Subject: Driverless sweeper for plazas and station forecourts

Hello,

We build cleaning machines and sell them through dealers. Their customers can no longer staff the daily sweeping of large paved squares, so we want an autonomous outdoor street sweeper. We expect to sell 200 a year.

It must pick up dust, leaves, cans and bottles up to 70 mm across. It should clean at least 1.2 m per pass at 1.2 m/s, and travel between areas at 1.8 m/s. It has to pass 1.6 m gates and 1.8 m headroom, fit a 2.3 m parking bay and turn round within 5 m. Empty, it may weigh 550 kg. Fully loaded, it must climb a short 1 in 5 ramp.

It should hold 100 litres and 50 kg of litter, with no more than 25 kg of litter in any one lift, and no litter to be lifted from below 450 mm. It carries 50 litres of water, enough to damp dust for an hour. We want six hours' work per charge at an average of 1.1 kW. Dealers already hold 48 V chargers of up to 60 A, and it must use them.

It works among pedestrians, in rain and strong sun, from -10 to 50 °C. It must stop for people in its path. Please design the safety functions to ISO 13849-1 and the emergency stop to ISO 13850.

Parts and labour should stay under €25,000 a machine. We are a sheet-metal and welding firm with two welders, and tooling for the whole machine may cost €100,000. Dealers have hand tools and a workshop hoist, so parts that wear must be changeable with those.

Regards,
Head of Product

The designer's answer:

**What the square demands**

I budget 400 kg empty. The weights of the pieces point nearer to 460 kg, still to be weighed, so I size the drive for 560 kg with litter and water. On a 1 in 5 ramp (11.3°) that needs 5,490 N × 0.196 + about 110 N rolling = 1,190 N. Six hours at 1.1 kW takes 6.6 kWh.

**Design decisions**

1. **Brush the litter up; don't suck it up.** A suction duct for 70 mm bottles is about 100 mm wide. At 30 m/s it moves 0.24 m³/s. At 5 kPa and half efficiency that takes 2.4 kW, twice the whole power budget. Brushes and a belt do the lifting, and a 400 W blower only holds down dust through a pleated filter.

2. **Get the width from two discs, not a long roller.** The belt drive reaches 105 mm past the roller's end, so a symmetrical body round a 1.2 m roller is 1.41 m wide, all of it rigid, and a 1.6 m gate leaves it only 95 mm on each side. I use a 700 mm roller and two 570 mm disc brushes that sweep inward. Over the bristles the machine is 1.45 m wide, but without them only 1.26 m. Each disc swings 25° inward when struck. A spring holds it out with about 11 N m.

3. **Raise the litter to the bins.** A low hopper behind the roller has its floor near the paving, below the 450 mm limit. The roller therefore throws litter over itself onto a cleated belt at 72°, which drops it into two 50 litre bins above the rear axle. Their floors stand 512 mm up, and they slide out at the back. The rising duct is 96 mm deep. A gate in the front flaps swings up and leaves 94 mm for cans and bottles.

4. **Three wheels and one drive.** Three wheels all stand on uneven paving without suspension. Two wheel motors with a castor would need two controllers and encoders, as drive and steering do here, and a trailing castor takes more room between the discs. One bought 48 V transaxle serves the price target. Its 276 N m peak covers the ramp's 1,190 N × 0.17 m = 202 N m. It turns the 340 mm wheels for 2.2 m/s.

5. **A steered front wheel between the discs.** With 1,290 mm wheelbase and ±60° of steering, the bumper's outer corner runs on a radius of about 2.07 m. Turning on the spot with about 40% of the weight on a 90 mm tyre takes about 2,200 N × 0.8 × 0.034 m = 60 N m; the servo and gears give 80. With the power off nothing else would hold the wheel's course, so the servo has a spring brake: 1.3 N m × 120 = 156 N m at the stem. A horizontal knock equal to the wheel load puts 2,200 N × 0.19 m = 418 N m on the stem's 30 mm spigot, or 158 MPa. A knock twice as hard gives 316 MPa, which S235 wouldn't stand, so the stem is S355. Its 50 mm bar yields at 335 MPa, only 6% more; the shoulder's notch and fatigue have to be worked out, and may call for a thicker spigot. It runs in two 30207 taper roller bearings.

6. **Actuators lift, weight presses.** Each brush unit weighs about 9 kg, 0.3 m from its pivot: 26 N m. On a 120 mm lever that takes 220 N of the actuator's 1,000 N. The actuator pins of discs and roller lie in slots, so the brushes can ride up over obstacles. The roller's 800 W motor gives 3 N m, and a 4:1 toothed belt makes 12 N m of it. The elevator's 9 N m pulls 225 N at its 80 mm drum; 5 kg of litter on the slope needs 47 N.

7. **A flat chassis of box tube.** The rails are S235, 60 × 40 × 3 mm. With the load spread over the wheelbase, each carries 5,490 N × 1.29 m / 16 = 443 N m. Where two 9 mm holes weaken the top wall, that is about 85 MPa; a bump that doubles it stays under 235 MPa, but fatigue at holes and welds has to be worked out. Stringers and the cross members under the deck have 2 mm walls to save mass. The upper frame is a separate weldment of 25 mm tube, so both welders can work at once. The 10 mm holes in its feet give M6 screws 2 mm of play each way.

8. **A shell that grows in the sun.** Injection moulds for panels this size would break the tooling budget. The large panels are vacuum-formed ASA, 4 to 5 mm thick, with a visor of tinted polycarbonate, and flat doors are cut from sheet. Foam tape carries the white sides and shears as they expand. The canopy lifts off as one, once six screws are out and its leads are unplugged; the middle pair locates it and the others leave 2.5 mm each way.

9. **Two kinds of stop.** A person in the path should pause the machine, not disable it.
   - Laser scanners front and rear and a downward 3D sensor take the torque off the drive and close its brake. The machine resumes once the field is clear.
   - Stop buttons, the bumper's contact edge and the rear door's switch drop the main contactor and need a reset.
   - The front scanner looks out about 480 mm above the paving, so the 3D sensor covers what is lower.

10. **Power, cables and water.** A 48 V, 150 Ah battery holds 7.2 kWh and takes the dealers' 60 A. Its own fuses guard the load and charge leads. Most power cables run along the left of the deck from a gasketed electrical box. They hang in free loops at the brush arms. Two nozzles use 0.25 l/min each. The tank's outlet sits 45 mm above its bottom and leaves about 5 litres behind, so 50 litres last about 90 minutes.

**How the pieces are made**

- Chassis, upper frame and arms: laser-cut, folded or sawn steel, welded in jigs and powder coated. Shapes stay flat or simply folded.
- Bin bay, electrical box and elevator covers: folded aluminium 5052. Bay and box get pressed-in nuts.
- Steering stem, pins and hubs: turned. The gears are also hobbed.
- Bins and tank: rotomoulded HDPE, with generous radii and grooves that stiffen their flats.
- Exhaust duct: the one injection moulding, a cone that needs only a simple two-plate mould.
- Rubber flaps: cut with steel-rule dies.
- Bought: transaxle, gearmotors, actuators, brushes, wheels, bearings, battery, sensors and computer.

**Order of assembly**

1. Weld and coat the chassis, then set its rivet nuts.
2. Fit steering, front wheel, transaxle and rear wheels.
3. Fit roller arms, roller, belt, flaps and gate.
4. Build the elevator on the bench and lower it in.
5. Pin on the brush arms.
6. Fit bins, bin bay, battery, tank, pump and electrical box.
7. Bolt on the upper frame with computer and lidar.
8. Fit the white panels, then the canopy, then the discs.

**Service**

- The roller comes out to the left, once its bearing plate, the chamber cover and the bolt through its shaft are off.
- The filter slides out through the rear door after two wing screws.
- The elevator's boot pan drops after four wing screws and bares the belt's joint. The old belt pulls the new one in.
- With the canopy off, the battery is hoisted by its two eyes.

**Check against the brief**

| Target | Verdict |
|---|---|
| 1.2 m per pass | Met with the discs let down: bristles pressed some 12 mm touch over about 1.4 m, but at first touch over only 1.2 m |
| 1.2 and 1.8 m/s | Met: set for 1.4 sweeping, 2.2 in transit; missed down slopes steeper than 1 in 20, where it creeps at 0.3 until longer fields are worked out |
| 1.6 m gate, 1.8 m headroom, 2.3 m bay | Met as drawn: 1.45 m, 1.61 m and 2.24 m over the bristles (2.29 m with the discs raised); the taller bins make it about 1.75 m high, to be checked once a real heap is measured |
| Turn within 5 m | Met: 2 × 2.23 m = 4.46 m over the raised bristles |
| 550 kg empty | Met on the estimates of 400 to 460 kg; to be weighed |
| 1 in 5 ramp | Met for short climbs; continuous torque is good for about 6 to 7°; standing there safely is missed, as the machine rolls away if one wheel slips |
| 100 litres, 50 kg | 50 kg met; 100 litres is the bins' volume, but the heap fills an estimated 60% of it, so that is missed in use: the bins must grow taller, and elevator and roof with them, until the heap itself holds 100 litres: about 140 mm, for 20 litres more on each 0.14 m² floor |
| 25 kg of litter per lift, above 450 mm | Met: 512 mm, and each bin's scale ends sweeping at 25 kg; the bin itself adds about 3 kg |
| 50 litres, an hour's damping | The hour is met above 3 °C and missed below, where it sweeps dry because spray could freeze underfoot (would the buyer accept that?); whether the float valve lets in the full 50 litres is to be tested |
| Six hours at 1.1 kW | Met by calculation only when new: 7.2 / 1.1 = 6.5 h; missed at 80% capacity, the usual end of life, with 5.2 h, so the battery must grow to 6.6 / 0.8 = 8.3 kWh; cold and ageing to be tested |
| 48 V, 60 A charger | Met for the current; whether the dealers' plugs and charging voltage suit this battery is to be checked |
| 70 mm cans and bottles | To be tested: gate and duct clear them, but only about 20 mm separates roller and hood in front, so the bristles must give way by 50 mm, or the hood move forward; dust and leaves are to be tested too |
| Rain, sun, -10 to 50 °C | To be tested; the battery mustn't be charged below 0 °C, so charging in frost needs a heater, which isn't in the model yet |
| Stops for people, both standards | Missed beside the machine, where nothing detects people, and on slopes if a wheel slips or the IMU misreads the slope; the rest, and both standards, are to be tested, once each safety function's performance level is worked out, and whether the nose needs a stop button like the tail's two; known gaps are listed below |
| Hand tools and hoist | Met for brushes, belts, flaps, filter and whole wheels; the pivots' bushes and the front wheel's bearings are pressed in, and may need a press, so a screw puller with sleeves for both comes with the machine |
| €25,000 and tooling | Not costed; served by one transaxle, formed panels and folded sheet, while two more scanners and two wheel brakes add to it; parts, labour and moulds must be priced |

**Trade-offs and known gaps**

- The flanks have no guard. In reverse, and beyond 20° of steering, the machine only creeps at 0.3 m/s. It can still catch someone beside it as it turns, so each flank needs a safety scanner that stops the drive; its fields have to be worked out.
- A creeping field inside the bristles' reach of 0.72 m would let it sweep close along walls, but leave feet to the bristles. While the discs turn, the field therefore reaches 0.9 m to each side of the middle, since toes stand some 0.15 m ahead of the shin that the scanner sees. About 0.2 m along walls stays unswept. A 1.6 m gate leaves only 75 mm beside each disc, too little for that field, so there the discs stand still, and only then does the field narrow to 0.68 m.
- One brake acts through the differential. If one wheel loses grip on a slope, the machine rolls away, so each rear wheel needs its own spring brake; how one of about 183 N m fits on each half shaft has to be worked out. On a 1 in 5 ramp one wheel must then hold 1,076 N with about 1,650 N on it; whether it grips that well in the wet, with a friction of 0.65, is to be tested; if not, the front wheel needs a brake too.
- Down a 1 in 5 ramp, a brake as strong as the peak wheel torque leaves only about 1 m/s². From 2.2 m/s that means about 2.4 m, more than the 1.8 m field, so it creeps at 0.3 m/s down whatever is steeper than 1 in 20, where the brake still leaves 2.4 m/s² and takes 1.0 m. The computer reads the slope from its IMU, which is no safety sensor; how the safety controller learns of the slope has to be worked out.

**Open points**

The model that follows has none of these changes yet.
- Release waits for: side detection, the two wheel brakes, a safe slope signal, longer fields for slopes, the bigger bins and battery, its heater, the stem's and rails' fatigue, the performance levels, the costing and the answer on winter sweeping.

design.py (build123d, millimetres) builds the pieces and their assembly, and ends with product, the parts list, where each made piece names the folder of its shop programs. Its other words: bodies: what moves as one, the first standing still; joins: how the copies of a body hold; joints: a tree, each at 0 in the pose drawn; stops: copies that meet at the end of a range; loops: pins that close a linkage; couples: gears, screws, belts and cables; rolls: how it runs on the floor; springs: their two ends; cables: drawn only; order: each copy with the way it comes from, and how far; show: about six seconds of the product at work; along: threaded on before the wire is fixed; carries: the load of its use; yearly: how many are made in a year; spec: the ratings, loads, sizes and flows of such a product; drives: what moves each axis; tools: tool points with their payload. Part 1 of 7:

FILE: design.py
"""Driverless plaza sweeper: three wheels, two disc brushes, an overthrow roller, a cleated elevator and two 50 litre bins.

X runs rearward, Y to the machine's right, Z up from the paving. Pieces of the chassis and the shell are drawn where they
stand in the machine; those of the brush units and the elevator about their unit's pivot; all others about their own axis.
"""

import functools
import math

from build123d import *


# ---------------------------------------------------------------- sizes

THIN, SHEET, PLATE = 2, 3, 8  # stock thicknesses
CLEAR = {3: 3.4, 4: 4.5, 5: 5.5, 6: 6.6, 8: 9, 10: 11, 12: 13.5}  # clearance holes, ISO 273
CLINCH = {4: (5.4, 7.9, 2), 5: (6.4, 8.7, 2), 6: (8.7, 11, 4)}  # self-clinching nuts for sheet: hole, body, height
RIVET_HOLE, RIVET_L = 9, 12  # M6 rivet nuts for tube
SIDES = (-1, 1)  # left, right

# White shell
SHELL_Y, SHELL_Z, SKIN, SEAM, DOOR_GAP, DRAFT = 540, 510, 4, 3, 3, 2
BEVEL_H, BEVEL_IN, CREASE_R = 88, 28, 150
NOSE_X, NOSE_FLAT, NOSE_BOW, NOSE_R, NOSE_SEAM, NOSE_TOP = 150, 200, 2400, 95, 262, 894
TAIL_X, TAIL_R, TAIL_SEAM, TAIL_TOP, TAIL_KNEE, TAIL_LEAN = 2058, 70, 1915, 1320, 1005, 38
BULGE_Z, BULGE_H, BULGE_OUT = 645, 100, 42
WAIST_MID = (1100, 1180)  # the upper edge is one arc from the nose to the tail
HATCH_X, HATCH_TOP, HATCH_LOCK, HATCH_HINGES = (1125, 1689), 1020, (1407, 547), (1230, 1585)
FLAP_Y, FLAP_TOP, FLAP_LOCK, FLAP_PIVOT, LEAF_W, LEAF_GAP, FLAP_PIN_D = 165, 752, 698, (148, 504), 22, 0.5, 5
DOOR_Y, DOOR_TOP, DOOR_LOCK, DOOR_HINGE_Y, DOOR_SWITCH_Z = 375, 1120, (0, 531), 230, 766  # bins and filter come out here
DOOR_SWITCH = (22, 40, 13)  # switch and magnet are bonded flush with the two edges of the door's seam
LAMP_Y, LAMP_Z, LAMP_D, LAMP_FLOOR, LAMP_SCREWS = 352, 650, 160, 182, 36
ESCUTCHEON, TRIM_RIVET, TRIM_RIVET_D = (72, 34), (288, 882), 6
MARKER, SONAR, STEM_D, PORT_D, BUTTON_D = (332, 598), (979, 707), 20, 20.5, 22.5
TAIL_LAMP, TAIL_BUTTON, TAIL_SONAR, TAIL_CAMERA, TAIL_RESET = (425, 1075), (425, 1200), (425, 870), 1204, (-300, 1200)
VENT_Y, VENT_Z, VENT_W, VENT_H = 100, (1138, 1156, 1174, 1192, 1210), 120, 10  # the blower's air leaves by the right grille, the cooling air by the left

# Canopy: x and z of its middle line, and the depth of its shoulder there
CANOPY = [(182, 850, 62), (185, 900, 62), (208, 1045, 76), (268, 1190, 94), (360, 1298, 106), (505, 1370, 114), (700, 1420, 118), (950, 1458, 118),
          (1330, 1484, 110), (1700, 1496, 88), (1860, 1497, 62), (1935, 1480, 48), (1976, 1420, 46), (1984, 1330, 46), (1988, 1270, 46)]
CANOPY_Y, CANOPY_SEAM, CROWN, VISOR_END, TUCK, BOND, ROOF_SKIN = 505, 412, 14, 470, 14, 0.15, 5
JOINT = 2  # between the canopy's shells, filled with polyurethane
CANOPY_SCREWS, SEAL_D, SEAL_DROP, LIP_H, LIP_SQUEEZE, SEAM_LAP, SEAM_T = (880, 1200, 1500), 8, 8, 12, 1, 25, 2.5
CANOPY_BORES, CANOPY_SLEEVE = (15, 10.5, 15), 10  # the middle screw locates the canopy; at the others it has 2.5 each way, and grows 1.6 in the sun
LIDAR_X, LIDAR_D, LIDAR_TOP, LIDAR_SCREWS, ANTENNA_SCREWS, CAP_SLOT_W = 625, 200, 1458, 30, 62, 12
LIDAR_Z, STAND_SIZE, STAND_FOOT = 1394, (70, 130), 30
BEACON_X, BEACON_SIZE, BEACON_Z, BEACON_SCREWS = 1235, (180, 250), 1526, 70
PLINTH_X, PLINTH_Y, PLINTH_TOP, ANTENNA_X = (1520, 1896), 138, 1572, 1640

# Lower body
SKIRT_Y, SKIRT_TOP, SKIRT_LOW, SKIRT_SEAM, SKIRT_END = 522, 506, 80, 1414, 1898
APRON_X, APRON_R, APRON_Z, APRON_END, APRON_NOTCH = 188, 45, (313, 440), 480, (135, 385)
SKIRT_LOCK, SKIRT_HINGES, ARCH_X, ARCH_R = (537, 387), (115, 425), 1648, 184
BUMPER_X, BUMPER_Y, BUMPER_Z, BUMPER_D, BUMPER_WALL, BUMPER_R, BUMPER_END, STAY_Y = 68, 595, 444, 32, 2, 80, 312, 250
EDGE_D, EDGE_OUT, EDGE_DROOP = 22, 23, 20  # the contact edge on the bumper
MUDGUARD_Z, MUDGUARD_Y = 362, 405

# Chassis and upper frame
TUBE_W, TUBE_H, TUBE_WALL, TUBE_R, DECK = 60, 40, 3, 6, 508
LIGHT_WALL, LIGHT_R = 2, 4  # stringers, and the cross members under the deck
UNDER = DECK - TUBE_H
RAIL_X, RAIL_Y = (245, 2000), SKIRT_Y - TUBE_W / 2
CROSS_Y = RAIL_Y - TUBE_W / 2
FRONT_CROSS, CROSSES, REAR_CROSSES, STRINGER_Y = 275, (425, 665, 1120), (1640, 1970), 390
DECK_X, DECK_Y = (400, 1160), 455
POST, POST_WALL, POST_R, POST_Y, POST_X, FOOT_PITCH = 25, 1.5, 3, 475, (295, 740, 1090, 1915), 54
FOOT_HOLE = 10  # takes up 2 mm each way between the two weldments
FRAME_TOP, FRAME_LOW, RIB_X, RIB_SCREW_Y, SHELF_SCREW_Y = 1300, 775, (740, 1090, 1560), 250, 100
BRACKET_W, LOW_BRACKETS, LOW_SCREW_Y, NOSE_BRACKET_Y = 60, (420, 880, 1780), RAIL_Y + 8, 235
TAPE, RAIL_TAPE, TAPE_W = 3, 2, 40  # foam tape carries the white sides, and shears as they grow in the sun
HINGE_RAIL_H, HATCH_RIB, HATCH_RIB_Z, DOOR_RIB_Z, DOOR_RIB_H = 56, (56, 16), (545, 1006), (750, 1108), 22
FRONT_POST_HOLE, MID_POST_HOLE, HINGE_RAIL_Z, TAIL_BRACKETS = 710, 900, 1054, (790, 950)
HINGE_IN, HINGE_BACK, DOOR_SWING = 14, 30, 90  # pivot behind the panel and beyond the door's edge
CARRIER_T, CARRIER_H, CARRIER_SCREW_Z = 4, 48, (1102, 1158)  # steel angles carry the rear door's hinges on the rear posts

# Wheels and steering
STEER_X, FRONT_D, FRONT_W, STEER_RANGE, STEER_STOP = 350, 320, 90, 60, 65
AXLE_X, REAR_D, REAR_W, TRACK, STUD_CIRCLE = REAR_CROSSES[0], 340, 110, 950, 100
PAD_Y, PAD_Z, PAD_PITCH = 330, 205, 96
FORK_Y, CROWN_Z, CROWN_T, HUB_W = 55, 338, 12, 80
HEAD_Z, HEAD_D, HEAD_CIRCLE, LOWER_CONE, UPPER_CONE, CONE_W = (372, 526), 84, 104, 382, 528, 18.25
MODULE, GEAR_TEETH, PINION_TEETH, BACKLASH, GEAR_Z, GEAR_W, GEAR_H = 2, 80, 20, 0.3, 538, 16, 30
PINION_X = STEER_X + MODULE * (GEAR_TEETH + PINION_TEETH) / 2
STOP_R, STOP_D, STOP_L, GEAR_GUARD_X, GEAR_GUARD_Y = 60, 16, 16, (262, 476), 87
DRIVE_Z, SERVO_CIRCLE, ENCODER_SCREWS, PILOT_D = 578, 52, 36, 12
PILLARS = [(x, s * y) for x, y in ((STEER_X, 98), (485, 50)) for s in SIDES]

# Side brushes, about the lift pivot
LIFT_X, LIFT_Z, BRUSH_Y, BRUSH_TILT, BRUSH_LIFT, BRUSH_DIP, BRUSH_SWING = CROSSES[1], 300, 455, 5, 15, 5, 25  # the dip presses the bristles down and takes up their wear
BRUSH_CAMBER, BRUSH_FLOAT = 4, 16  # the disc leans toward the kerb; the slot in which its arm rides up
SWING_X, DISC_X, DISC_Z, DISC_D, DISC_T, BRISTLE_D, BRISTLE_H, TUFTS = -100, -300, -75, 320, 18, 570, 171, 60
ARM_Z, LEVER, BRUSH_ANCHOR, DISC_CIRCLE = 8, 120, (CROSSES[0], 420), 76
PIN_D, PIVOT_D, PIVOT_L, BUSH_D, BUSH_FLANGE, LUG_GAP = 16, 30, 60, 20, 1.5, 32
GEARBOX_SCREWS = [(a * 28, b * 20) for a in SIDES for b in SIDES]
SPRING_FRONT, SPRING_REAR_X, SPRING_BAR_X, SPRING_BAR_Z, SPRING_D, SPRING_WIRE, SPRING_UP = (-200, 14), -68, (-58, -34), 16, 26, 4, 17
SWING_STOP_D, SWING_HEAD, SWING_WELL = 25, 22, 32
NOZZLE_BEND, NOZZLE_SEAT = -360, 22
NOZZLE_BORE = 0.5

# Main roller
ROLLER, ROLLER_D, ROLLER_L, ROLLER_PIVOT, ROLLER_LIFT, ROLLER_DIP, ROLLER_MOTOR = (925, 150), 299, 700, (690, 225), 14, 10, (796, 422)  # the dip lets it down by 40
ROLLER_LEVER, ROLLER_ANCHOR, WALL_Y, ROLLER_ARM_Y, ROLLER_BOLT_Y = (756, 400), (1010, 420), 356, 394, -300
ROLLER_FLOAT = 30  # the slot in which the roller rides up by 40
ARCH, ARCH_REACH, IDLER_BOLTS = (ROLLER[0], 153), 157, [(738, 192), (755, 262)]  # the roller slides out through the arch
HOOD_X, HOOD_Z, HOOD_R, HOOD_RISE, HOOD_END, HOOD_NOTCH, THROAT_X = 755, 205, 170, 8, 1177, 1133, 1090
SHAFT_D, BEARING_PITCH, PULLEY_Y, PULLEY_W, PULLEY_TEETH, BELT_PITCH, MOTOR_CIRCLE = 25, 76, 405, 30, (20, 80), 5, 90
PULLEY_HUB, MOTOR_PILOT, MOTOR_SLIDE = 12, 70, 1.5
BELT_GUARD_R, BELT_GUARD_POST, BELT_GUARD_ALONG = (37, 80), 50, (90, 170)
FLAP_T, FLAP_SCREW_Z, SIDE_FLAP_Z, CROSS_FLAP_SCREWS, SIDE_FLAP_SCREWS = 4, 84, 70, (-315, -105, 105, 315), (-140, 0, 140)
FLAP_WEAR, FLAP_GAP, FRONT_FLAP_GAP, FINGERS, SLIT, FRONT_FLAP_SCREWS, HOOD_LOW = 8, 2, 4, 4, 3, (-55, 55), 68

# Gate for coarse litter, in the hood's front between the discs
GATE_Y, GATE_TOP, GATE_LIFT = 176, 130, 75  # open, it leaves 94 under its flaps, a little less than the rising duct is deep
GATE_PIVOT, GATE_EYE, GATE_ANCHOR, GATE_ARM_Y = (738, 145), (722, 98), (555, 335), 110

# Elevator, about its foot drum
FOOT, INCLINE, CENTRES, DRUM_D, DRUM_WALL, BELT_W, BELT_T, CLEAT_H = (1220, 200), 72, 850, 80, 2, 620, 4, 45
DUCT_X, GUIDE, DRUM_GAP, TAKE_UP = 140, (10, 6), 12, (-10, 5)  # the rising duct is 96 deep; the belt's K10 guide runs between the halves of each drum
CASE_X, CASE_Y, CASE_FLANGE, CASE_END, COVER_SCREW_Y, COVER_SCREWS = 100, 318, 31, 990, 338, (30, 130, 230, 700, 970)
HANGER_X, HANGER_PITCH, HANGER_Y, HANGER_SIZE, GUSSET_X, TENSION_Z, SPACER_L = 1322, 150, 375, (184, 90), 52, 56, 31
WORM_SCREWS = [(a * 62, b * 45) for a in SIDES for b in SIDES]
BOOT_DEPTH, BOOT_TOP, PAN_T = 110, 150, 1.5  # the cleats clear the pan by 21, and by 11 when the take-up is used up
LACING_Z, LACING_HOLE = 70, 12.5  # where the belt's joint is stopped to draw its pin

# Bin, filter, water, battery
BIN_X, BIN_SIZE, BIN_Z, BIN_R, BIN_MOUTH, HANDLE_Z, HANDLE_PITCH, ROTO_WALL = 1565, (460, 325, 375), DECK + 2 * THIN, 30, (326, 245), 133, 160, 4  # it stands on its scale, 2 above the tray
BIN_PLAY, BIN_PULL, BIN_STOP_X, TRAY_END, CHANNEL_R, CHANNEL_DEPTH = 8, 280, 2015, 2046, 14, 12
BIN_RAIL, BIN_RAIL_X, RUNNER_X, RUNNER_W = (100, 20, 5), (1625, 1992), (1700, 1944), 18
GRIP, GRIP_DEPTH, GRIP_Z = (110, 40, 12), 28, 290
SCALE_SIZE, SCALE_Z, CRADLE = (240, 180), 476, (90, 24)
SCALE_SCREWS = [(a * 55, b * 20) for a in SIDES for b in SIDES]
FILL_SENSOR, FILL_TILT = (1690, 965), 42  # it looks down through the bin's mouth, at the top of the heap
MOUTH_X, COLLAR_GAP, PILE = -25, 14, (10, 18)
BIN_GROOVE_Y, TANK_GROOVE_Y, GROOVE_R, GROOVE_DEPTH = 46, 135, 25, 6
BAY_X, BAY_Y, BAY_TOP, BAY_SCREW_Y = (1613, 1950), 353, 1073, 372
FILTER_X, FILTER_SIZE, FILTER_FLANGE, LID_H, LID_WALL, BLOWER_CIRCLE = 1779, (250, 570), (326, 666), 90, 3, 150
FILTER_DEPTH, FILTER_FACE, FILTER_LATCH = 56, 4, (316, 1035)
FILTER_RIM, FILTER_SEAT, FILTER_RISE, FILTER_RAMP, FILTER_LAND = 8, 5, 4, 16, 8  # the cassette slides in with 2 of play; at the end ramps lift it against its gasket
SQUEEZE, LID_SEAT = 2, 2  # of the gaskets of filter and duct; the lid's gasket as fitted
OUTLET_X, OUTLET, OUTLET_SIZE = 150, (68, 49), (84, 72)  # the blower's outlet
DUCT_SEAT, DUCT_MOUTH, DUCT_WALL, DUCT_LIP, DUCT_BRIM = 4, (140, 96), 2.5, 8, 6  # the duct from there to the tail
TANK_PLAY, TANK_PAD, TANK_STOP = 4.5, 6, (30, 62)
FILTER_SCREWS = [(x, s * 320) for x in (-130, 0, 130) for s in SIDES]
SHAKER_BAR, SHAKER_BAR_PITCH = (260, 56, 20), 224  # its end studs stand inside the gasket of the filter
TANK_X, TANK_SIZE, TANK_R, TANK_BAR_Y, TANK_ROD_PITCH, TANK_INLET, TANK_CAP, TANK_OUTLET = 635, (240, 660, 360), 30, 200, 260, -90, 60, 45
DRAIN_X, DRAIN_D, DRAIN_COCK = 712, 16, (1040, 432)  # the cock is behind the right skirt door
PUMP, PUMP_PITCH, VALVE, VALVE_PITCH = (830, 400), 130, (490, 365), 56
BATTERY_X, BATTERY_SIZE = 927, (290, 600, 320)  # with the canopy off, it is hoisted by its eyes between the first two top cross tubes
BATTERY_SCREWS = [(x, s * 313) for x in (-115, 0, 115) for s in SIDES]
FUSE_SIZE, FUSE_X, FUSE_Z, POLE_Y = (32, 100, 35), (115, 65), 240, 250  # load and charge, on the battery's right end, in reach from the right hatch

# Electrics
BOX_X, BOX_Y, BOX_TOP, BOX_SCREWS, GUARD_POST = (1150, 1660), (-390, -500), 960, (1200, 1520), 110
BOX_UNITS = {"traction": ((1275, 615), (180, 120, 55)), "contactor": ((1420, 615), (64, 70, 70)), "fuse": ((1485, 615), FUSE_SIZE),
             "converter": ((1570, 615), (100, 130, 45)), "busbar": ((1420, 728), (240, 26, 36)), "safety": ((1475, 845), (44, 100, 80))}  # place; width, height, depth
DRIVER_SIZE, DRIVERS, EAR = (42, 120, 76), [(1215 + 53 * k, 845) for k in range(5)], 7
BOARD, BOARD_SIZE, BOARD_T, BOARD_POST = (1562, 845), (120, 160), 1.6, 10
BOARD_HOLES = [(a * 55, b * 75) for a in SIDES for b in SIDES]
PLUGS_ON_BOARD = {"left lift": (-32, 68), "right lift": (0, 68), "roller lift": (32, 68), "front lamps": (51, 36), "tail lamps": (51, 20), "beacon": (51, 4), "shaker": (51, -12), "water": (51, -32),
                  "supply": (28, -68), "lift supply": (-52, 44), "drive bus": (-52, 28), "computer": (-52, 10), "front bus": (-52, -8), "rear bus": (-52, -26), "level": (-52, -42)}
GUARD_HOLES = [(x, z) for xs, zs in (((1172, 1640), (620, 850)), ((1290, 1530), (524, 944))) for x in xs for z in zs]
GASKET_W, GASKET_T = 14, 5
PORT_Y, PORT_HOLE, FRONT_PORTS, REAR_PORTS = -440, 44, (700, 756, 922, 560), (542, 756, 922)
FAN_Y, FAN_Z, FAN_HOLE, FAN_PITCH = -447, (840, 648), 76, 71.5  # an 80 fan blows in low at the box's rear; the air leaves high at its front
COMPUTER, COMPUTER_SIZE, ROUTER, ROUTER_SIZE = (1320, 0), (190, 220, 70), (1480, 0), (70, 110, 34)
SERVICE_Z, SERVICE_PORTS, SERVICE_SCREW_Y, SCANNER_Z, SCANNER_PITCH = 650, {"socket": (0, 44), "isolator": (-100, 24), "water": (100, 20)}, 110, 530, 100
GROUND_Z, GROUND_TILT = 350, 20  # the ground sensor looks down through the apron's notch
REAR_SCANNER = (1985, 217)  # under the tail; it scans 170 above the paving
CAMERA_Z, CAMERA_PITCH = 985, 30


# ---------------------------------------------------------------- features

ADD, CUT, KEEP = Mode.ADD, Mode.SUBTRACT, Mode.INTERSECT
PLANES = {"X": Plane.YZ, "Y": Plane.XZ, "Z": Plane.XY}
WAYS = {"X": Vector(1, 0, 0), "Y": Vector(0, 1, 0), "Z": Vector(0, 0, 1)}
MIDDLE = [(0, 0)]


def sin(angle):
    return math.sin(math.radians(angle))


def cos(angle):
    return math.cos(math.radians(angle))


def tan(angle):
    return math.tan(math.radians(angle))


def steps(a, b, count):
    return [a + (b - a) * k / count for k in range(count + 1)]


def ring(d, count, start=0, centre=(0, 0)):
    """Points on a pitch circle."""
    return [(centre[0] + d / 2 * cos(start + 360 * k / count), centre[1] + d / 2 * sin(start + 360 * k / count)) for k in range(count)]


def pair(u=0, v=0, centre=(0, 0)):
    """Two points, opposite each other about centre."""
    return [(centre[0] + s * u, centre[1] + s * v) for s in SIDES]


def moved(points, centre):
    return [(u + centre[0], v + centre[1]) for u, v in points]


def outline(*corners):
    """A face through corners (u, v), or (u, v, radius) where the corner is rounded."""
    points, runs, edges = [Vector(*c[:2]) for c in corners], [], []
    for k, (corner, p) in enumerate(zip(corners, points)):
        a, b = (points[k - 1] - p).normalized(), (points[(k + 1) % len(points)] - p).normalized()
        r, half = corner[2] if len(corner) > 2 else 0, a.get_angle(b) / 2
        runs.append((p + a * r / tan(half), p + (a + b).normalized() * (r / sin(half) - r), p + b * r / tan(half)) if r else (p, None, p))
    for (_, _, last), (first, middle, end) in zip(runs[-1:] + runs, runs):
        if (first - last).length > 1e-6:
            edges.append(Edge.make_line(last, first))
        if middle is not None:
            edges.append(Edge.make_three_point_arc(first, middle, end))
    return Face(Wire(edges))


def oblong(u0, u1, v0, v1, r=0):
    return outline((u0, v0, r), (u1, v0, r), (u1, v1, r), (u0, v1, r))


def centred(w, h, r=0, centre=(0, 0)):
    return oblong(centre[0] - w / 2, centre[0] + w / 2, centre[1] - h / 2, centre[1] + h / 2, r)


def discs(centres, d):
    return [Face(Wire.make_circle(d / 2, Plane((u, v, 0)))) for u, v in centres]


def slot(a, b, width):
    along = Vector(*b) - Vector(*a)
    return Pos(*a) * Rot(0, 0, math.degrees(math.atan2(along.Y, along.X))) * oblong(-width / 2, along.length + width / 2, -width / 2, width / 2, width / 2)


def hexagon(flats):
    return outline(*ring(flats / cos(30), 6))


def beside(path, t, r):
    """The corners of a path and of its parallel t to the left, for bends of inner radius r (or a corner's own)."""
    points, near, far = [Vector(*c[:2]) for c in path], [], []
    for k, p in enumerate(points):
        a = (p - points[k - 1] if k else points[1] - p).normalized()
        b = (points[k + 1] - p).normalized() if k < len(points) - 1 else a
        q, turn, inner = p + Vector(-a.Y - b.Y, a.X + b.X) * t / (1 + a.dot(b)), a.cross(b).Z, path[k][2] if len(path[k]) > 2 else r
        radii = (0, 0) if abs(turn) < 1e-9 else (inner + t, inner) if turn > 0 else (inner, inner + t)
        near.append((p.X, p.Y, radii[0]))
        far.append((q.X, q.Y, radii[1]))
    return near, far


def pad(axis, faces, a, b, mode=ADD):
    """Extrudes a sketch along the axis from a to b. The sketch's u and v are the two other axes, in their order."""
    faces = faces if isinstance(faces, list) else [faces]
    extrude([Pos(WAYS[axis] * a) * PLANES[axis].location * f for f in faces], amount=b - a, dir=WAYS[axis], mode=mode)


def block(x0, x1, y0, y1, z0, z1, mode=ADD):
    pad("Z", oblong(x0, x1, y0, y1), z0, z1, mode)


def bosses(axis, centres, d, a, b):
    pad(axis, discs(centres, d), a, b)


def holes(axis, centres, d, a, b):
    pad(axis, discs(centres, d), a, b, CUT)


def drilled(axis, centres, d, mouth, end):
    """Blind holes that end in the drill's point."""
    way = WAYS[axis] * math.copysign(1, end - mouth)
    depth = abs(end - mouth)
    core = d - {4: 0.7, 5: 0.8, 6: 1, 8: 1.25, 10: 1.5, 12: 1.75}[d]
    section = Plane.XZ * outline((0, 0), (d / 2, 0), (d / 2, depth), (core / 2, depth), (core / 2, depth + d / 2), (0, depth + d / 2 + 0.3 * core))
    add([Plane(PLANES[axis].from_local_coords(c) + WAYS[axis] * mouth, z_dir=way).location * Solid.revolve(section, 360, Axis.Z) for c in centres], mode=CUT)


def turned(profile, mode=ADD):
    """Revolves a profile of (radius, z) about Z."""
    revolve(Plane.XZ * outline(*profile), Axis.Z, mode=mode)


def fold(axis, path, t, a, b):
    """Folded sheet, t thick to the left of the path, from a to b along the axis; the inner bend radius is t."""
    near, far = beside(path, t, t)
    pad(axis, outline(*near, *far[::-1]), a, b)


def box_tube(axis, w, h, r, a, b, wall=TUBE_WALL):
    pad(axis, centred(w, h, r), a, b)
    pad(axis, centred(w - 2 * wall, h - 2 * wall, r - wall), a, b, CUT)


def frame_tube(axis, a, b):
    box_tube(axis, POST, POST, POST_R, a, b, POST_WALL)


def swung(point, pivot, angle):
    """A point (x, z) after a turn that raises what lies behind the pivot."""
    p = Vector(*pivot) + (Vector(*point) - Vector(*pivot)).rotate(Axis.Z, angle)
    return (p.X, p.Y)


def rim_edges(part, axis=Axis.Z, end=-1):
    return part.edges().group_by(axis)[end]


def at(x, y, z, way=(0, 0, 1), across=None):
    """A place whose own Z points along way, and its own X along across."""
    return Plane((x, y, z), x_dir=across, z_dir=way).location


UP, DOWN, FORE, AFT, LEFT, RIGHT = (0, 0, 1), (0, 0, -1), (-1, 0, 0), (1, 0, 0), (0, -1, 0), (0, 1, 0)


# ---------------------------------------------------------------- the skin

BEVEL = math.degrees(math.atan(BEVEL_IN / BEVEL_H))
WAIST = Edge.make_three_point_arc((NOSE_SEAM, NOSE_TOP), WAIST_MID, (TAIL_SEAM, TAIL_TOP))
NOSE_TURN = math.degrees(math.asin((SHELL_Y - NOSE_FLAT - NOSE_R) / (NOSE_BOW - NOSE_R)))
LEAN = math.degrees(math.atan(TAIL_LEAN / (TAIL_TOP - BEVEL_H - TAIL_KNEE)))
CROWN_TURN = math.degrees(2 * CROWN / CANOPY_SEAM)


def waist(x):
    return WAIST.arc_center.Y + math.sqrt(WAIST.radius ** 2 - (x - WAIST.arc_center.X) ** 2)


def waist_arc(x0, x1, drop=0):
    return Edge.make_three_point_arc(*[(x, waist(x) - drop) for x in steps(x0, x1, 2)])


def under_waist(drop=0):
    arc = waist_arc(NOSE_SEAM, TAIL_SEAM, drop)
    a, b = arc @ 0, arc @ 1
    return Face(Wire([arc, *Wire.make_polygon([b, (2200, b.Y), (2200, 400), (100, 400), (100, a.Y), a], close=False).edges()]))


def flank(top, wall, past):
    """The white shell's upright section under an upper edge at top, as (y, z): foot, crease with its radius, crest."""
    crease = top - BEVEL_H - wall * tan(BEVEL / 2)
    return [(SHELL_Y - wall, SHELL_Z - past), (SHELL_Y - wall, crease, CREASE_R - wall), (SHELL_Y - wall - (top + past - crease) * tan(BEVEL), top + past)]


def nose_plan(inset, back):
    def bow(a):
        return Vector(NOSE_X + NOSE_BOW - (NOSE_BOW - inset) * cos(a), NOSE_FLAT + (NOSE_BOW - inset) * sin(a))

    def corner(a):
        return bow(NOSE_TURN) + Vector(cos(NOSE_TURN) - cos(a), sin(a) - sin(NOSE_TURN)) * (NOSE_R - inset)

    last = corner(90 - DRAFT)
    end = last + Vector(1, tan(DRAFT)) * (back - last.X)
    half = [Edge.make_three_point_arc(bow(0), bow(NOSE_TURN / 2), bow(NOSE_TURN)), Edge.make_three_point_arc(bow(NOSE_TURN), corner(45), last), Edge.make_line(last, end)]
    return Wire([Edge.make_line((bow(0).X, -NOSE_FLAT), bow(0)), *half, Edge.make_line(end, (end.X, -end.Y)), *(e.mirror(Plane.XZ) for e in half)])


@functools.cache
def nose_body(wall=0, past=0):
    """All that lies inside the nose's skin, less wall; it runs past the panel's edges by past."""
    section, back = flank(NOSE_TOP, wall, past), NOSE_SEAM + 4 + past
    body = Solid.make_loft([Pos(0, 0, z) * nose_plan(SHELL_Y - y, back) for y, z, *_ in section], ruled=True)
    return body.fillet(section[1][2], [e for e in body.edges().filter_by_position(Axis.Z, section[1][1] - 0.1, section[1][1] + 0.1) if e.center().X < back - 0.5])


def side_section(x, wall, past):
    foot, crease, crest = flank(waist(x), wall, past)
    back = SHELL_Y - 60 - past
    return Pos(x, 0, 0) * Plane.YZ.location * outline(foot, crease, crest, (back, crest[1] + 8), (back, foot[1] - 8)).outer_wire()


@functools.cache
def side_body(wall=0, past=10):
    return Solid.make_loft([side_section(x, wall, past) for x in steps(NOSE_SEAM - past, TAIL_SEAM + past, 6)])


@functools.cache
def tail_body(wall=0, past=0):
    """A moulded bulge runs across the tail; from a knee below the door's top the tail leans forward to the bevel."""
    back, crease, flare = TAIL_SEAM - 30 - past, TAIL_TOP - BEVEL_H, 0.74 * BULGE_H
    line = [(TAIL_X, SHELL_Z - past), (TAIL_X, BULGE_Z - BULGE_H + 10, 25), (TAIL_X + BULGE_OUT, BULGE_Z - BULGE_H + flare, 80), (TAIL_X + BULGE_OUT, BULGE_Z + BULGE_H - flare, 80),
            (TAIL_X, BULGE_Z + BULGE_H - 10, 25), (TAIL_X, TAIL_KNEE, CREASE_R), (TAIL_X - TAIL_LEAN, crease, CREASE_R), (TAIL_X - TAIL_LEAN - (BEVEL_H + past) * tan(BEVEL), TAIL_TOP + past)]
    near, far = beside(line, max(wall, 1e-9), 0)
    rear = [(q[0], q[1], p[2] - wall * (1 if n[2] > q[2] else -1) if len(p) > 2 else 0) for p, n, q in zip(line, near, far)]
    right = flank(TAIL_TOP, wall, past + 10)
    with BuildPart() as part:
        pad("Y", outline(*rear, (back, rear[-1][1]), (back, rear[0][1])), -SHELL_Y - 20, SHELL_Y + 20)
        trim = Pos(TAIL_SEAM, SHELL_Y, 0) * Rot(0, 0, -DRAFT) * Pos(-100, -SHELL_Y, 0) * Solid.extrude(Plane.YZ * outline(*right, (700, right[-1][1]), (700, right[0][1])), (400, 0, 0))
        add([trim, trim.mirror(Plane.XZ)], mode=CUT)
        fillet([e for e in part.edges() if abs(e.center().Y) > 400 and min(v.X for v in e.vertices()) > back + 1], TAIL_R - wall)
    return part.part


CANOPY_RUN = [sum(math.dist(a[:2], b[:2]) for a, b in zip(CANOPY[:k], CANOPY[1:k + 1])) for k in range(len(CANOPY))]
CANOPY_LINE = Edge.make_spline([(x, depth, z) for x, z, depth in CANOPY], parameters=CANOPY_RUN)
CANOPY_STATIONS = [t for a, b in zip(CANOPY_RUN, CANOPY_RUN[1:]) for t in (a, (a + b) / 2)] + CANOPY_RUN[-1:]


def canopy_points(y, sag, share, turn, wall):
    """The canopy's skin at y: sag and a share of the shoulder's depth in from the middle line; turn: how far the skin there faces sideways."""
    curve, points = CANOPY_LINE.geom_adaptor(), []
    for t in CANOPY_STATIONS:
        p, along = Vector(curve.Value(t)), Vector(curve.DN(t, 1))
        points.append(Vector(p.X, y - wall * sin(turn), p.Z) + Vector(along.Z, 0, -along.X).normalized() * (sag + share * p.Y + wall * cos(turn)))
    return points


def on_roof(y):
    return y, CROWN * (y / CANOPY_SEAM) ** 2, 0, CROWN_TURN * y / CANOPY_SEAM


def on_cheek(turn):
    r = (CANOPY_Y - CANOPY_SEAM) / (1 - sin(CROWN_TURN))
    return CANOPY_Y - r + r * sin(turn), CROWN, cos(CROWN_TURN) - cos(turn), turn


def canopy_outline(place, wall):
    points = canopy_points(*place, wall)
    a, b, low = points[0], points[-1], 800 - wall
    return Wire([Edge.make_spline(points, parameters=CANOPY_STATIONS), *Wire.make_polygon([b, (b.X, b.Y, low), (a.X, a.Y, low), a], close=False).edges()])


@functools.cache
def roof_body(wall=0, past=0):
    return Solid.make_loft([canopy_outline(on_roof(y), wall) for y in steps(-CANOPY_SEAM - past, CANOPY_SEAM + past, 2)])


@functools.cache
def cheek_body(wall=0, start=CROWN_TURN - 1):
    return Solid.make_loft([canopy_outline(on_cheek(a), wall) for a in steps(start, 90, 6)])


@functools.cache
def roof_height(x, y, wall=0):
    body = roof_body(wall, 8) if wall else roof_body()
    return max(p.Z for f in body.faces() for p, _ in f.find_intersection_points(Axis((x, y, 0), UP)))


def on_tail(y, z):
    """A place on the tail's outer face."""
    lean = LEAN if z > TAIL_KNEE else 0
    return at(TAIL_X - (z - TAIL_KNEE) * tan(lean), y, z, (cos(lean), 0, sin(lean)), RIGHT)


@functools.cache
def on_side(s, x, z):
    """A place on the outer face of the left (s = -1) or right side."""
    p, n = max((hit for f in side_body().faces() for hit in f.find_intersection_points(Axis((x, 0, z), RIGHT))), key=lambda hit: hit[0].Y)
    return at(x, s * p.Y, z, Vector(n.X, s * n.Y, n.Z) * math.copysign(1, n.Y))


def opening(u0, u1, top, r, gap=0, low=SHELL_Z - 20):
    """A door's opening, which runs out at the shell's lower edge; with gap, the door."""
    return outline((u0 + gap, low), (u1 - gap, low), (u1 - gap, top - gap, r - gap), (u0 + gap, top - gap, r - gap))


FLAP_OPENING, HATCH_OPENING, DOOR_OPENING = (-FLAP_Y, FLAP_Y, FLAP_TOP, 12), (*HATCH_X, HATCH_TOP, 25), (-DOOR_Y, DOOR_Y, DOOR_TOP, 25)
LAMPS = pair(LAMP_Y, 0, (0, LAMP_Z))
TAIL_PORTS = [(on_tail(s * y, z), d) for (y, z), d in ((TAIL_LAMP, PORT_D), (TAIL_BUTTON, BUTTON_D), (TAIL_SONAR, PORT_D)) for s in SIDES] + [(on_tail(*p), PORT_D) for p in ((0, TAIL_CAMERA), TAIL_RESET)]
VENTS = [slot((s * VENT_Y - VENT_W / 2, z), (s * VENT_Y + VENT_W / 2, z), VENT_H) for s in SIDES for z in VENT_Z]
LOCK_HOLE = 19.5


def make_nose():
    with BuildPart() as part:
        add(nose_body())
        add(nose_body(SKIN, 8), mode=CUT)
        block(0, NOSE_SEAM - SEAM, -600, 600, 0, 2000, KEEP)
        pad("X", opening(*FLAP_OPENING), 0, NOSE_SEAM, CUT)
        holes("X", LAMPS, LAMP_D, 0, NOSE_SEAM)
    return part.part


@functools.cache
def side_blank():
    with BuildPart() as part:
        add(side_body())
        add(side_body(SKIN, 24), mode=CUT)
        pad("Y", under_waist(), 0, 600, KEEP)
        block(NOSE_SEAM, TAIL_SEAM, 0, 600, SHELL_Z, 2000, KEEP)
        holes("Y", [MARKER, SONAR], PORT_D, 0, 600)
        add(on_side(1, *TRIM_RIVET) * Solid.make_cylinder(TRIM_RIVET_D / 2, 20, Plane((0, 0, -10))), mode=CUT)
    return part.part


def make_right_side():
    with BuildPart() as part:
        add(side_blank())
        pad("Y", opening(*HATCH_OPENING), 0, 600, CUT)
    return part.part


def make_left_side():
    with BuildPart() as part:
        add(make_right_side().mirror(Plane.XZ))
    return part.part


@functools.cache
def tail_skin():
    with BuildPart() as part:
        add(tail_body())
        add(tail_body(SKIN, 8), mode=CUT)
        block(TAIL_SEAM + SEAM, 2200, -600, 600, 0, 2000, KEEP)
    return part.part


def make_tail():
    with BuildPart() as part:
        add(tail_skin())
        pad("X", [opening(*DOOR_OPENING), *VENTS], TAIL_SEAM, 2200, CUT)
        add([place * Solid.make_cylinder(d / 2, 20, Plane((0, 0, -10))) for place, d in TAIL_PORTS], mode=CUT)
    return part.part


def make_rear_door():
    with BuildPart() as part:
        add(tail_skin())
        pad("X", opening(*DOOR_OPENING, DOOR_GAP), TAIL_SEAM, 2200, KEEP)
        holes("X", [DOOR_LOCK], LOCK_HOLE, TAIL_SEAM, 2200)
    return part.part


def make_side_hatch():
    with BuildPart() as part:
        pad("Y", opening(*HATCH_OPENING, DOOR_GAP, SHELL_Z), 0, SKIN)
        holes("Y", [HATCH_LOCK], LOCK_HOLE, 0, SKIN)
    return part.part


def make_hatch_rib():
    """Runs down the hatch from a hinge, whose neck is bonded in it."""
    w, h = HATCH_RIB[0] / 2, HATCH_RIB[1]
    with BuildPart() as part:
        fold("X", [(-w, h), (-w, 0), (w, 0), (w, h)], SHEET, 0, HATCH_RIB_Z[1] - HATCH_RIB_Z[0])
    return part.part


HINGE_RAIL_L = POST_X[3] - POST_X[2] - POST - 4


def make_hinge_rail():
    """Spans from post to post over a hatch, and takes its hinges."""
    with BuildPart() as part:
        pad("Z", centred(HINGE_RAIL_L, HINGE_RAIL_H, 3), 0, SKIN)
    return part.part


def make_door_rib():
    """One stands on each side of a hinge of the rear door."""
    (low, top), x, knee, r = DOOR_RIB_Z, TAIL_X - SKIN, TAIL_KNEE - SKIN * tan(LEAN / 2), CREASE_R - SKIN
    head = x - (top - knee) * tan(LEAN)
    with BuildPart() as part:
        pad("Y", outline((x, low), (x, knee, r), (head, top), (head - DOOR_RIB_H, top - 8, 4), (x - DOOR_RIB_H, knee, r), (x - DOOR_RIB_H, low + 100, r), (x - 8, low, 3)), -PLATE / 2, PLATE / 2)
    return part.part


CARRIER_Y, CARRIER_PACK = POST_Y - POST / 2, CARRIER_T + RAIL_TAPE
CARRIER_L, CARRIER_MID = CARRIER_Y - DOOR_HINGE_Y + 30, sum(CARRIER_SCREW_Z) / 2
CARRIER_REACH = (on_tail(0, CARRIER_MID).position.X - POST_X[3]) * cos(LEAN) - SKIN - RAIL_TAPE


def make_hinge_carrier():
    """One leg lies behind the tail and takes a hinge of the rear door; the other is screwed to a rear post."""
    y, end = (CARRIER_SCREW_Z[1] - CARRIER_MID) * cos(LEAN), -CARRIER_REACH - 22
    with BuildPart() as part:
        fold("Y", [(0, end), (0, 0), (-CARRIER_L, 0)], CARRIER_T, -y - 12, y + 12)
        pad("X", [outline((s * CARRIER_H / 2, 1), (s * CARRIER_H / 2, -30), (s * (y + 12), end + 44), (s * (y + 12), 1)) for s in SIDES], -CARRIER_L, 0, CUT)
        pad("X", [slot((s * y, -CARRIER_REACH - 9), (s * y, 9 - CARRIER_REACH), CLEAR[6]) for s in SIDES], -CARRIER_T, 0, CUT)
    return part.part


def make_door_pad():
    """Lies between two ribs of the rear door, under a hinge's neck."""
    with BuildPart() as part:
        pad("Z", centred(40, 56, 2), 0, CARRIER_PACK)
    return part.part


BLOWER_Z = BAY_TOP + LID_SEAT + LID_H
DUCT_ENDS = [at(FILTER_X + OUTLET_X + DUCT_SEAT, OUTLET[0], BLOWER_Z + OUTLET[1], AFT, RIGHT), on_tail(VENT_Y, VENT_Z[2]) * Pos(0, 0, -SKIN - BOND)]
DUCT = at(*DUCT_ENDS[0].position, DUCT_ENDS[1].position - DUCT_ENDS[0].position, (DUCT_ENDS[1].position - DUCT_ENDS[0].position).cross(Vector(RIGHT)))


def duct_section(k, out):
    """At the blower (0) or the tail (1), so far outside the clear opening."""
    w, h = (OUTLET_SIZE, DUCT_MOUTH)[k]
    return DUCT.inverse() * DUCT_ENDS[k] * centred(w + 2 * out, h + 2 * out, 4 + out)


def duct_inside():
    with BuildPart() as part:
        loft([Pos(0, 0, DUCT_WALL) * duct_section(0, DUCT_LIP - DUCT_WALL), duct_section(1, 0)])
        extrude(duct_section(0, 0), amount=DUCT_WALL, dir=UP)
    return part.part


def make_exhaust_duct():
    """A cone that leaves its mould along its axis. Its brim is bonded behind the tail's right grille; its floor falls toward the slots, so rain runs out again."""
    with BuildPart() as part:
        loft([duct_section(0, DUCT_LIP), duct_section(1, DUCT_WALL)])
        extrude(duct_section(1, DUCT_BRIM), amount=DUCT_WALL, dir=DOWN)
        add(duct_inside(), mode=CUT)
    return part.part


def make_nose_flap():
    with BuildPart() as part:
        pad("X", opening(*FLAP_OPENING, DOOR_GAP, SHELL_Z + SEAM), NOSE_X, NOSE_X + SKIN)
        holes("X", [(0, FLAP_LOCK)], LOCK_HOLE, NOSE_X, NOSE_X + SKIN)
    return part.part


def make_visor():
    with BuildPart() as part:
        add(roof_body())
        add(roof_body(SKIN, 8), mode=CUT)
        block(0, VISOR_END, JOINT - CANOPY_SEAM, CANOPY_SEAM - JOINT, NOSE_TOP - TUCK, 2000, KEEP)
    return part.part


CANOPY_HOLES = [(x, FRAME_TOP - POST / 2) for x in CANOPY_SCREWS]
ROOF_PORTS, ROOF_PORT_D = [(BEACON_X, 0), (ANTENNA_X, 0)], 170  # a key reaches the screws of beacon and antenna through them


def make_roof():
    with BuildPart() as part:
        add(roof_body())
        add(roof_body(ROOF_SKIN, 8), mode=CUT)
        block(VISOR_END + JOINT, 2200, JOINT - CANOPY_SEAM, CANOPY_SEAM - JOINT, TAIL_TOP - TUCK, 2000, KEEP)
        holes("Z", [(LIDAR_X, 0)], LIDAR_D + 2 * BOND, FRAME_TOP, 2000)
        holes("Z", ROOF_PORTS, ROOF_PORT_D, FRAME_TOP, 2000)
    return part.part


@functools.cache
def make_right_cheek():
    with BuildPart() as part:
        add(cheek_body())
        add(cheek_body(SKIN, 0), mode=CUT)
        block(0, 2200, CANOPY_SEAM, 600, 0, 2000, KEEP)
        pad("Y", under_waist(TUCK), 0, 600, CUT)
        for centre, d in zip(CANOPY_HOLES, CANOPY_BORES):
            holes("Y", [centre], d, 0, 600)
    return part.part


def make_left_cheek():
    with BuildPart() as part:
        add(make_right_cheek().mirror(Plane.XZ))
    return part.part


DISH_D, DISH_THINS = LAMP_D + 22, 0.88  # the sheet thins over the floor


def dish_body(wall=0):
    """All that lies in front of the right lamp's dish, and wall behind it."""
    flare = 26
    r = 66 + wall / cos(flare)
    floor = DISH_THINS * wall
    cone = outline((0, LAMP_FLOOR + floor), (r - floor * tan(flare), LAMP_FLOOR + floor, 8 + wall), (r + 40 * tan(flare), LAMP_FLOOR - 40), (0, LAMP_FLOOR - 40))
    with BuildPart() as part:
        pad("X", centred(DISH_D + 16, DISH_D + 16, 0, LAMPS[1]), NOSE_X - 10, NOSE_SEAM - 20)
        add(nose_body(SKIN + BOND + 0.9 * wall, 8), mode=CUT)  # the sheet thins toward the rim
        add(at(0, LAMP_Y, LAMP_Z, AFT) * Solid.revolve(Plane.XZ * cone, 360, Axis.Z))
    return part.part


def make_lamp_dish():
    """Drawn for the right lamp; turned over about X it fits the left one."""
    with BuildPart() as part:
        add(dish_body(SHEET))
        add(dish_body(), mode=CUT)
        pad("X", discs(LAMPS[1:], DISH_D), NOSE_X, NOSE_SEAM, KEEP)
        holes("X", pair(LAMP_SCREWS, 0, LAMPS[1]), CLEAR[4], NOSE_X, NOSE_SEAM)
        holes("X", LAMPS[1:], 16, NOSE_X, NOSE_SEAM)
    return part.part


# Outline of the top, its height, lean of the walls, radius of the plan's corners, reach of the bonded brim beyond the top's outline, place and pitch of the unit on it
PLINTHS = {"beacon": ((BEACON_X - BEACON_SIZE[0] / 2, BEACON_X + BEACON_SIZE[0] / 2, BEACON_SIZE[1] / 2), BEACON_Z, 7, 60, 18, BEACON_X, BEACON_SCREWS),
           "antenna": ((PLINTH_X[0] + 26, PLINTH_X[1] - 26, PLINTH_Y - 20), PLINTH_TOP, 15, 44, 32, ANTENNA_X, ANTENNA_SCREWS)}


def plinth_brim(name, more=0):
    (x0, x1, y), _, _, r, brim, *_ = PLINTHS[name]
    brim += more
    return oblong(x0 - brim, x1 + brim, -y - brim, y + brim, r + brim)


def plinth_body(name, wall=0):
    """A plinth and the roof round it, solid, less wall."""
    (x0, x1, y), top, lean, r, *_ = PLINTHS[name]
    inset = wall / cos(lean) - wall * tan(lean)
    with BuildPart() as part:
        extrude(Pos(0, 0, top - wall) * oblong(x0 + inset, x1 - inset, inset - y, y - inset, r - inset), amount=110, dir=DOWN, taper=-lean)
        fillet(rim_edges(part), 7 + 1.3 * (SHEET - wall))  # the sheet thins over this edge
        add(roof_body(0.91 * (wall - SHEET) - BOND))  # and toward the brim
    return part.part


def plinth(name):
    _, top, _, _, _, x, pitch = PLINTHS[name]
    with BuildPart() as part:
        add(plinth_body(name))
        pad("Z", plinth_brim(name), FRAME_TOP, 2000, KEEP)
        add(plinth_body(name, SHEET), mode=CUT)
        holes("Z", pair(0, pitch, (x, 0)), CLEAR[5], top - 10, top)
        holes("Z", [(x, 0)], 16, top - 10, top)
    return part.part


def make_beacon_plinth():
    return plinth("beacon")


def make_antenna_plinth():
    return plinth("antenna")


WINDOW_L, WINDOW_WALL = 100, 4
CAP = [(0, -4), (LIDAR_D / 2 - WINDOW_WALL - 0.7, -4), (LIDAR_D / 2 - WINDOW_WALL - 0.2, -3.5), (LIDAR_D / 2 - WINDOW_WALL - 0.2, 0), (LIDAR_D / 2, 0), (LIDAR_D / 2, 3), (LIDAR_D / 2 - 3, 6), (0, 6)]
CAP_CABLE = (ANTENNA_SCREWS, 0)  # the antenna's lead comes up here, beside the lidar, and lies in a slot as far as the middle


def make_lidar_window():
    with BuildPart() as part:
        bosses("Z", MIDDLE, LIDAR_D, 0, WINDOW_L)
        holes("Z", MIDDLE, LIDAR_D - 2 * WINDOW_WALL, 0, WINDOW_L)
    return part.part


def make_lidar_cap():
    with BuildPart() as part:
        turned(CAP)
        holes("Z", pair(0, ANTENNA_SCREWS), CLEAR[5], -4, 6)
        pad("Z", slot((0, 0), CAP_CABLE, CAP_SLOT_W), -4, 6, CUT)
    return part.part


def roof_rib(cross):
    """Stands behind a top cross tube; the roof rests on it."""
    x, y, low = cross + POST / 2, CANOPY_SEAM - SEAM_LAP - 4, FRAME_TOP - POST + 2
    arch = Edge.make_three_point_arc(*[(v, roof_height(x, v, ROOF_SKIN) - BOND) for v in (-y, 0, y)])
    with BuildPart() as part:
        pad("X", Face(Wire([arch, *Wire.make_polygon([arch @ 1, (y, low), (-y, low), arch @ 0], close=False).edges()])), x, x + PLATE)
        pad("X", [centred(200, 60, 25, (v, FRAME_TOP + 50)) for v in (-250, 0, 250)], x, x + PLATE, CUT)
        holes("X", pair(RIB_SCREW_Y, 0, (0, FRAME_TOP - POST / 2)), CLEAR[6], x, x + PLATE)
    return part.part


def make_front_rib():
    return roof_rib(RIB_X[0])


def make_middle_rib():
    return roof_rib(RIB_X[1])


def make_rear_rib():
    return roof_rib(RIB_X[2])


def bracket(near, far):
    """Its upright leg is bonded to a panel at x = 0; the screw's slot lies near to far from the panel."""
    with BuildPart() as part:
        fold("Y", [(0, BRACKET_W), (0, 0), (far + 12, 0)], SHEET, -BRACKET_W / 2, BRACKET_W / 2)
        pad("Z", slot((near - 1, 0), (far + 1, 0), CLEAR[6]), 0, SHEET, CUT)
    return part.part


def make_side_bracket():
    return bracket(SHELL_Y - SKIN - TAPE - LOW_SCREW_Y, SHELL_Y - SKIN - TAPE - POST_Y)


def make_end_bracket():
    return bracket(FRONT_CROSS - NOSE_X - SKIN, POST_X[0] - NOSE_X - SKIN)


def keeper(length, width):
    """Bonded behind a panel: the door shuts on its face and the lock's cam catches behind it."""
    with BuildPart() as part:
        pad("Z", centred(length, width, 3), -SKIN, 0)
    return part.part


KEEPER_W, KEEPER_GAP = 18, 19


def make_hatch_keeper():
    return keeper(HATCH_X[1] - HATCH_X[0] + 100, KEEPER_W)


def make_flap_keeper():
    return keeper(2 * NOSE_FLAT - 4, KEEPER_W)


def make_door_keeper():
    return keeper(70, 40)


def make_flap_leaf():
    back = NOSE_X + SKIN - FLAP_PIVOT[0]
    with BuildPart() as part:
        bosses("Y", MIDDLE, 10, -LEAF_W / 2, LEAF_W / 2)
        pad("Y", outline((0, -5), (back + 4, -5, 6), (back + 4, 44), (back, 44), (back, 4), (0, 4)), -LEAF_W / 2, LEAF_W / 2)
        holes("Y", MIDDLE, FLAP_PIN_D + 0.3, -LEAF_W / 2, LEAF_W / 2)
    return part.part

# ---------------------------------------------------------------- chassis and lower body

FOOT_HOLES = [x + s * FOOT_PITCH / 2 for x in POST_X for s in SIDES]
STRINGER_X = (CROSSES[2] + TUBE_W / 2, REAR_CROSSES[0] - TUBE_W / 2)
HANGER_HOLES = [HANGER_X + s * HANGER_PITCH / 2 for s in SIDES]
BOX_INNER_Y = BOX_Y[0] - 18
HEAD_SCREWS = ring(HEAD_CIRCLE, 4, 45, (STEER_X, 0))
TANK_RODS = [(TANK_X + a * TANK_ROD_PITCH / 2, b * TANK_BAR_Y) for a in SIDES for b in SIDES]
WATER_SCREWS = pair(PUMP_PITCH / 2, 0, PUMP) + pair(VALVE_PITCH / 2, 0, VALVE)
SIDE_FLAP_X = (HOOD_X + THROAT_X) / 2
ARCH_SCREWS = [(ARCH[0] + (ARCH_REACH + 19) * cos(a), ARCH[1] + (ARCH_REACH + 19) * sin(a)) for a in (45, 85, 125)]


def make_side_rail():
    with BuildPart() as part:
        box_tube("X", TUBE_W, TUBE_H, TUBE_R, *RAIL_X)
        holes("Z", [(x, 0) for x in (*FOOT_HOLES, *BOX_SCREWS)] + [(x, s * (LOW_SCREW_Y - RAIL_Y)) for x in LOW_BRACKETS for s in SIDES], RIVET_HOLE, 0, TUBE_H)
    return part.part


def make_cross_member():
    with BuildPart() as part:
        box_tube("Y", TUBE_W, TUBE_H, LIGHT_R, -CROSS_Y, CROSS_Y, LIGHT_WALL)
    return part.part


def make_front_member():
    with BuildPart() as part:
        box_tube("Y", TUBE_W, TUBE_H, TUBE_R, -CROSS_Y, CROSS_Y)
        holes("Z", pair(0, NOSE_BRACKET_Y), RIVET_HOLE, 0, TUBE_H)
        holes("X", pair(SERVICE_SCREW_Y), RIVET_HOLE, -TUBE_W, 0)
    return part.part


def make_rear_member():
    with BuildPart() as part:
        box_tube("Y", TUBE_W, TUBE_H, TUBE_R, -CROSS_Y, CROSS_Y)
        holes("Z", pair(0, BAY_SCREW_Y), RIVET_HOLE, 0, TUBE_H)
    return part.part


def make_stringer():
    with BuildPart() as part:
        box_tube("X", TUBE_W, TUBE_H, LIGHT_R, *STRINGER_X, LIGHT_WALL)
        holes("Z", [(x, s * (STRINGER_Y - HANGER_Y)) for x in HANGER_HOLES for s in SIDES] + [(x, BOX_INNER_Y + STRINGER_Y) for x in BOX_SCREWS], RIVET_HOLE, 0, TUBE_H)
    return part.part


def make_axle_post():
    with BuildPart() as part:
        box_tube("Z", TUBE_W, TUBE_H, TUBE_R, 0, UNDER - PAD_Z - PLATE)
    return part.part


def make_axle_plate():
    with BuildPart() as part:
        pad("Z", centred(PAD_PITCH + 32, 56, 8), 0, PLATE)
        holes("Z", pair(PAD_PITCH / 2), CLEAR[10], 0, PLATE)
        holes("Z", MIDDLE, 14.5, 0, PLATE)  # drains the post
    return part.part


STEER_PLATE_X, STEER_PLATE_Y = (RAIL_X[0] + 8, 505), 114


def make_steering_plate():
    with BuildPart() as part:
        pad("Z", oblong(*STEER_PLATE_X, -STEER_PLATE_Y, STEER_PLATE_Y, 10), DECK, DECK + PLATE)
        holes("Z", [(STEER_X, 0)], HEAD_D + 0.3, DECK, DECK + PLATE)
        holes("Z", HEAD_SCREWS + PILLARS, 8, DECK, DECK + PLATE)
    return part.part


DECK_PORTS = [(575, -365), (575, 365), (890, -415)]
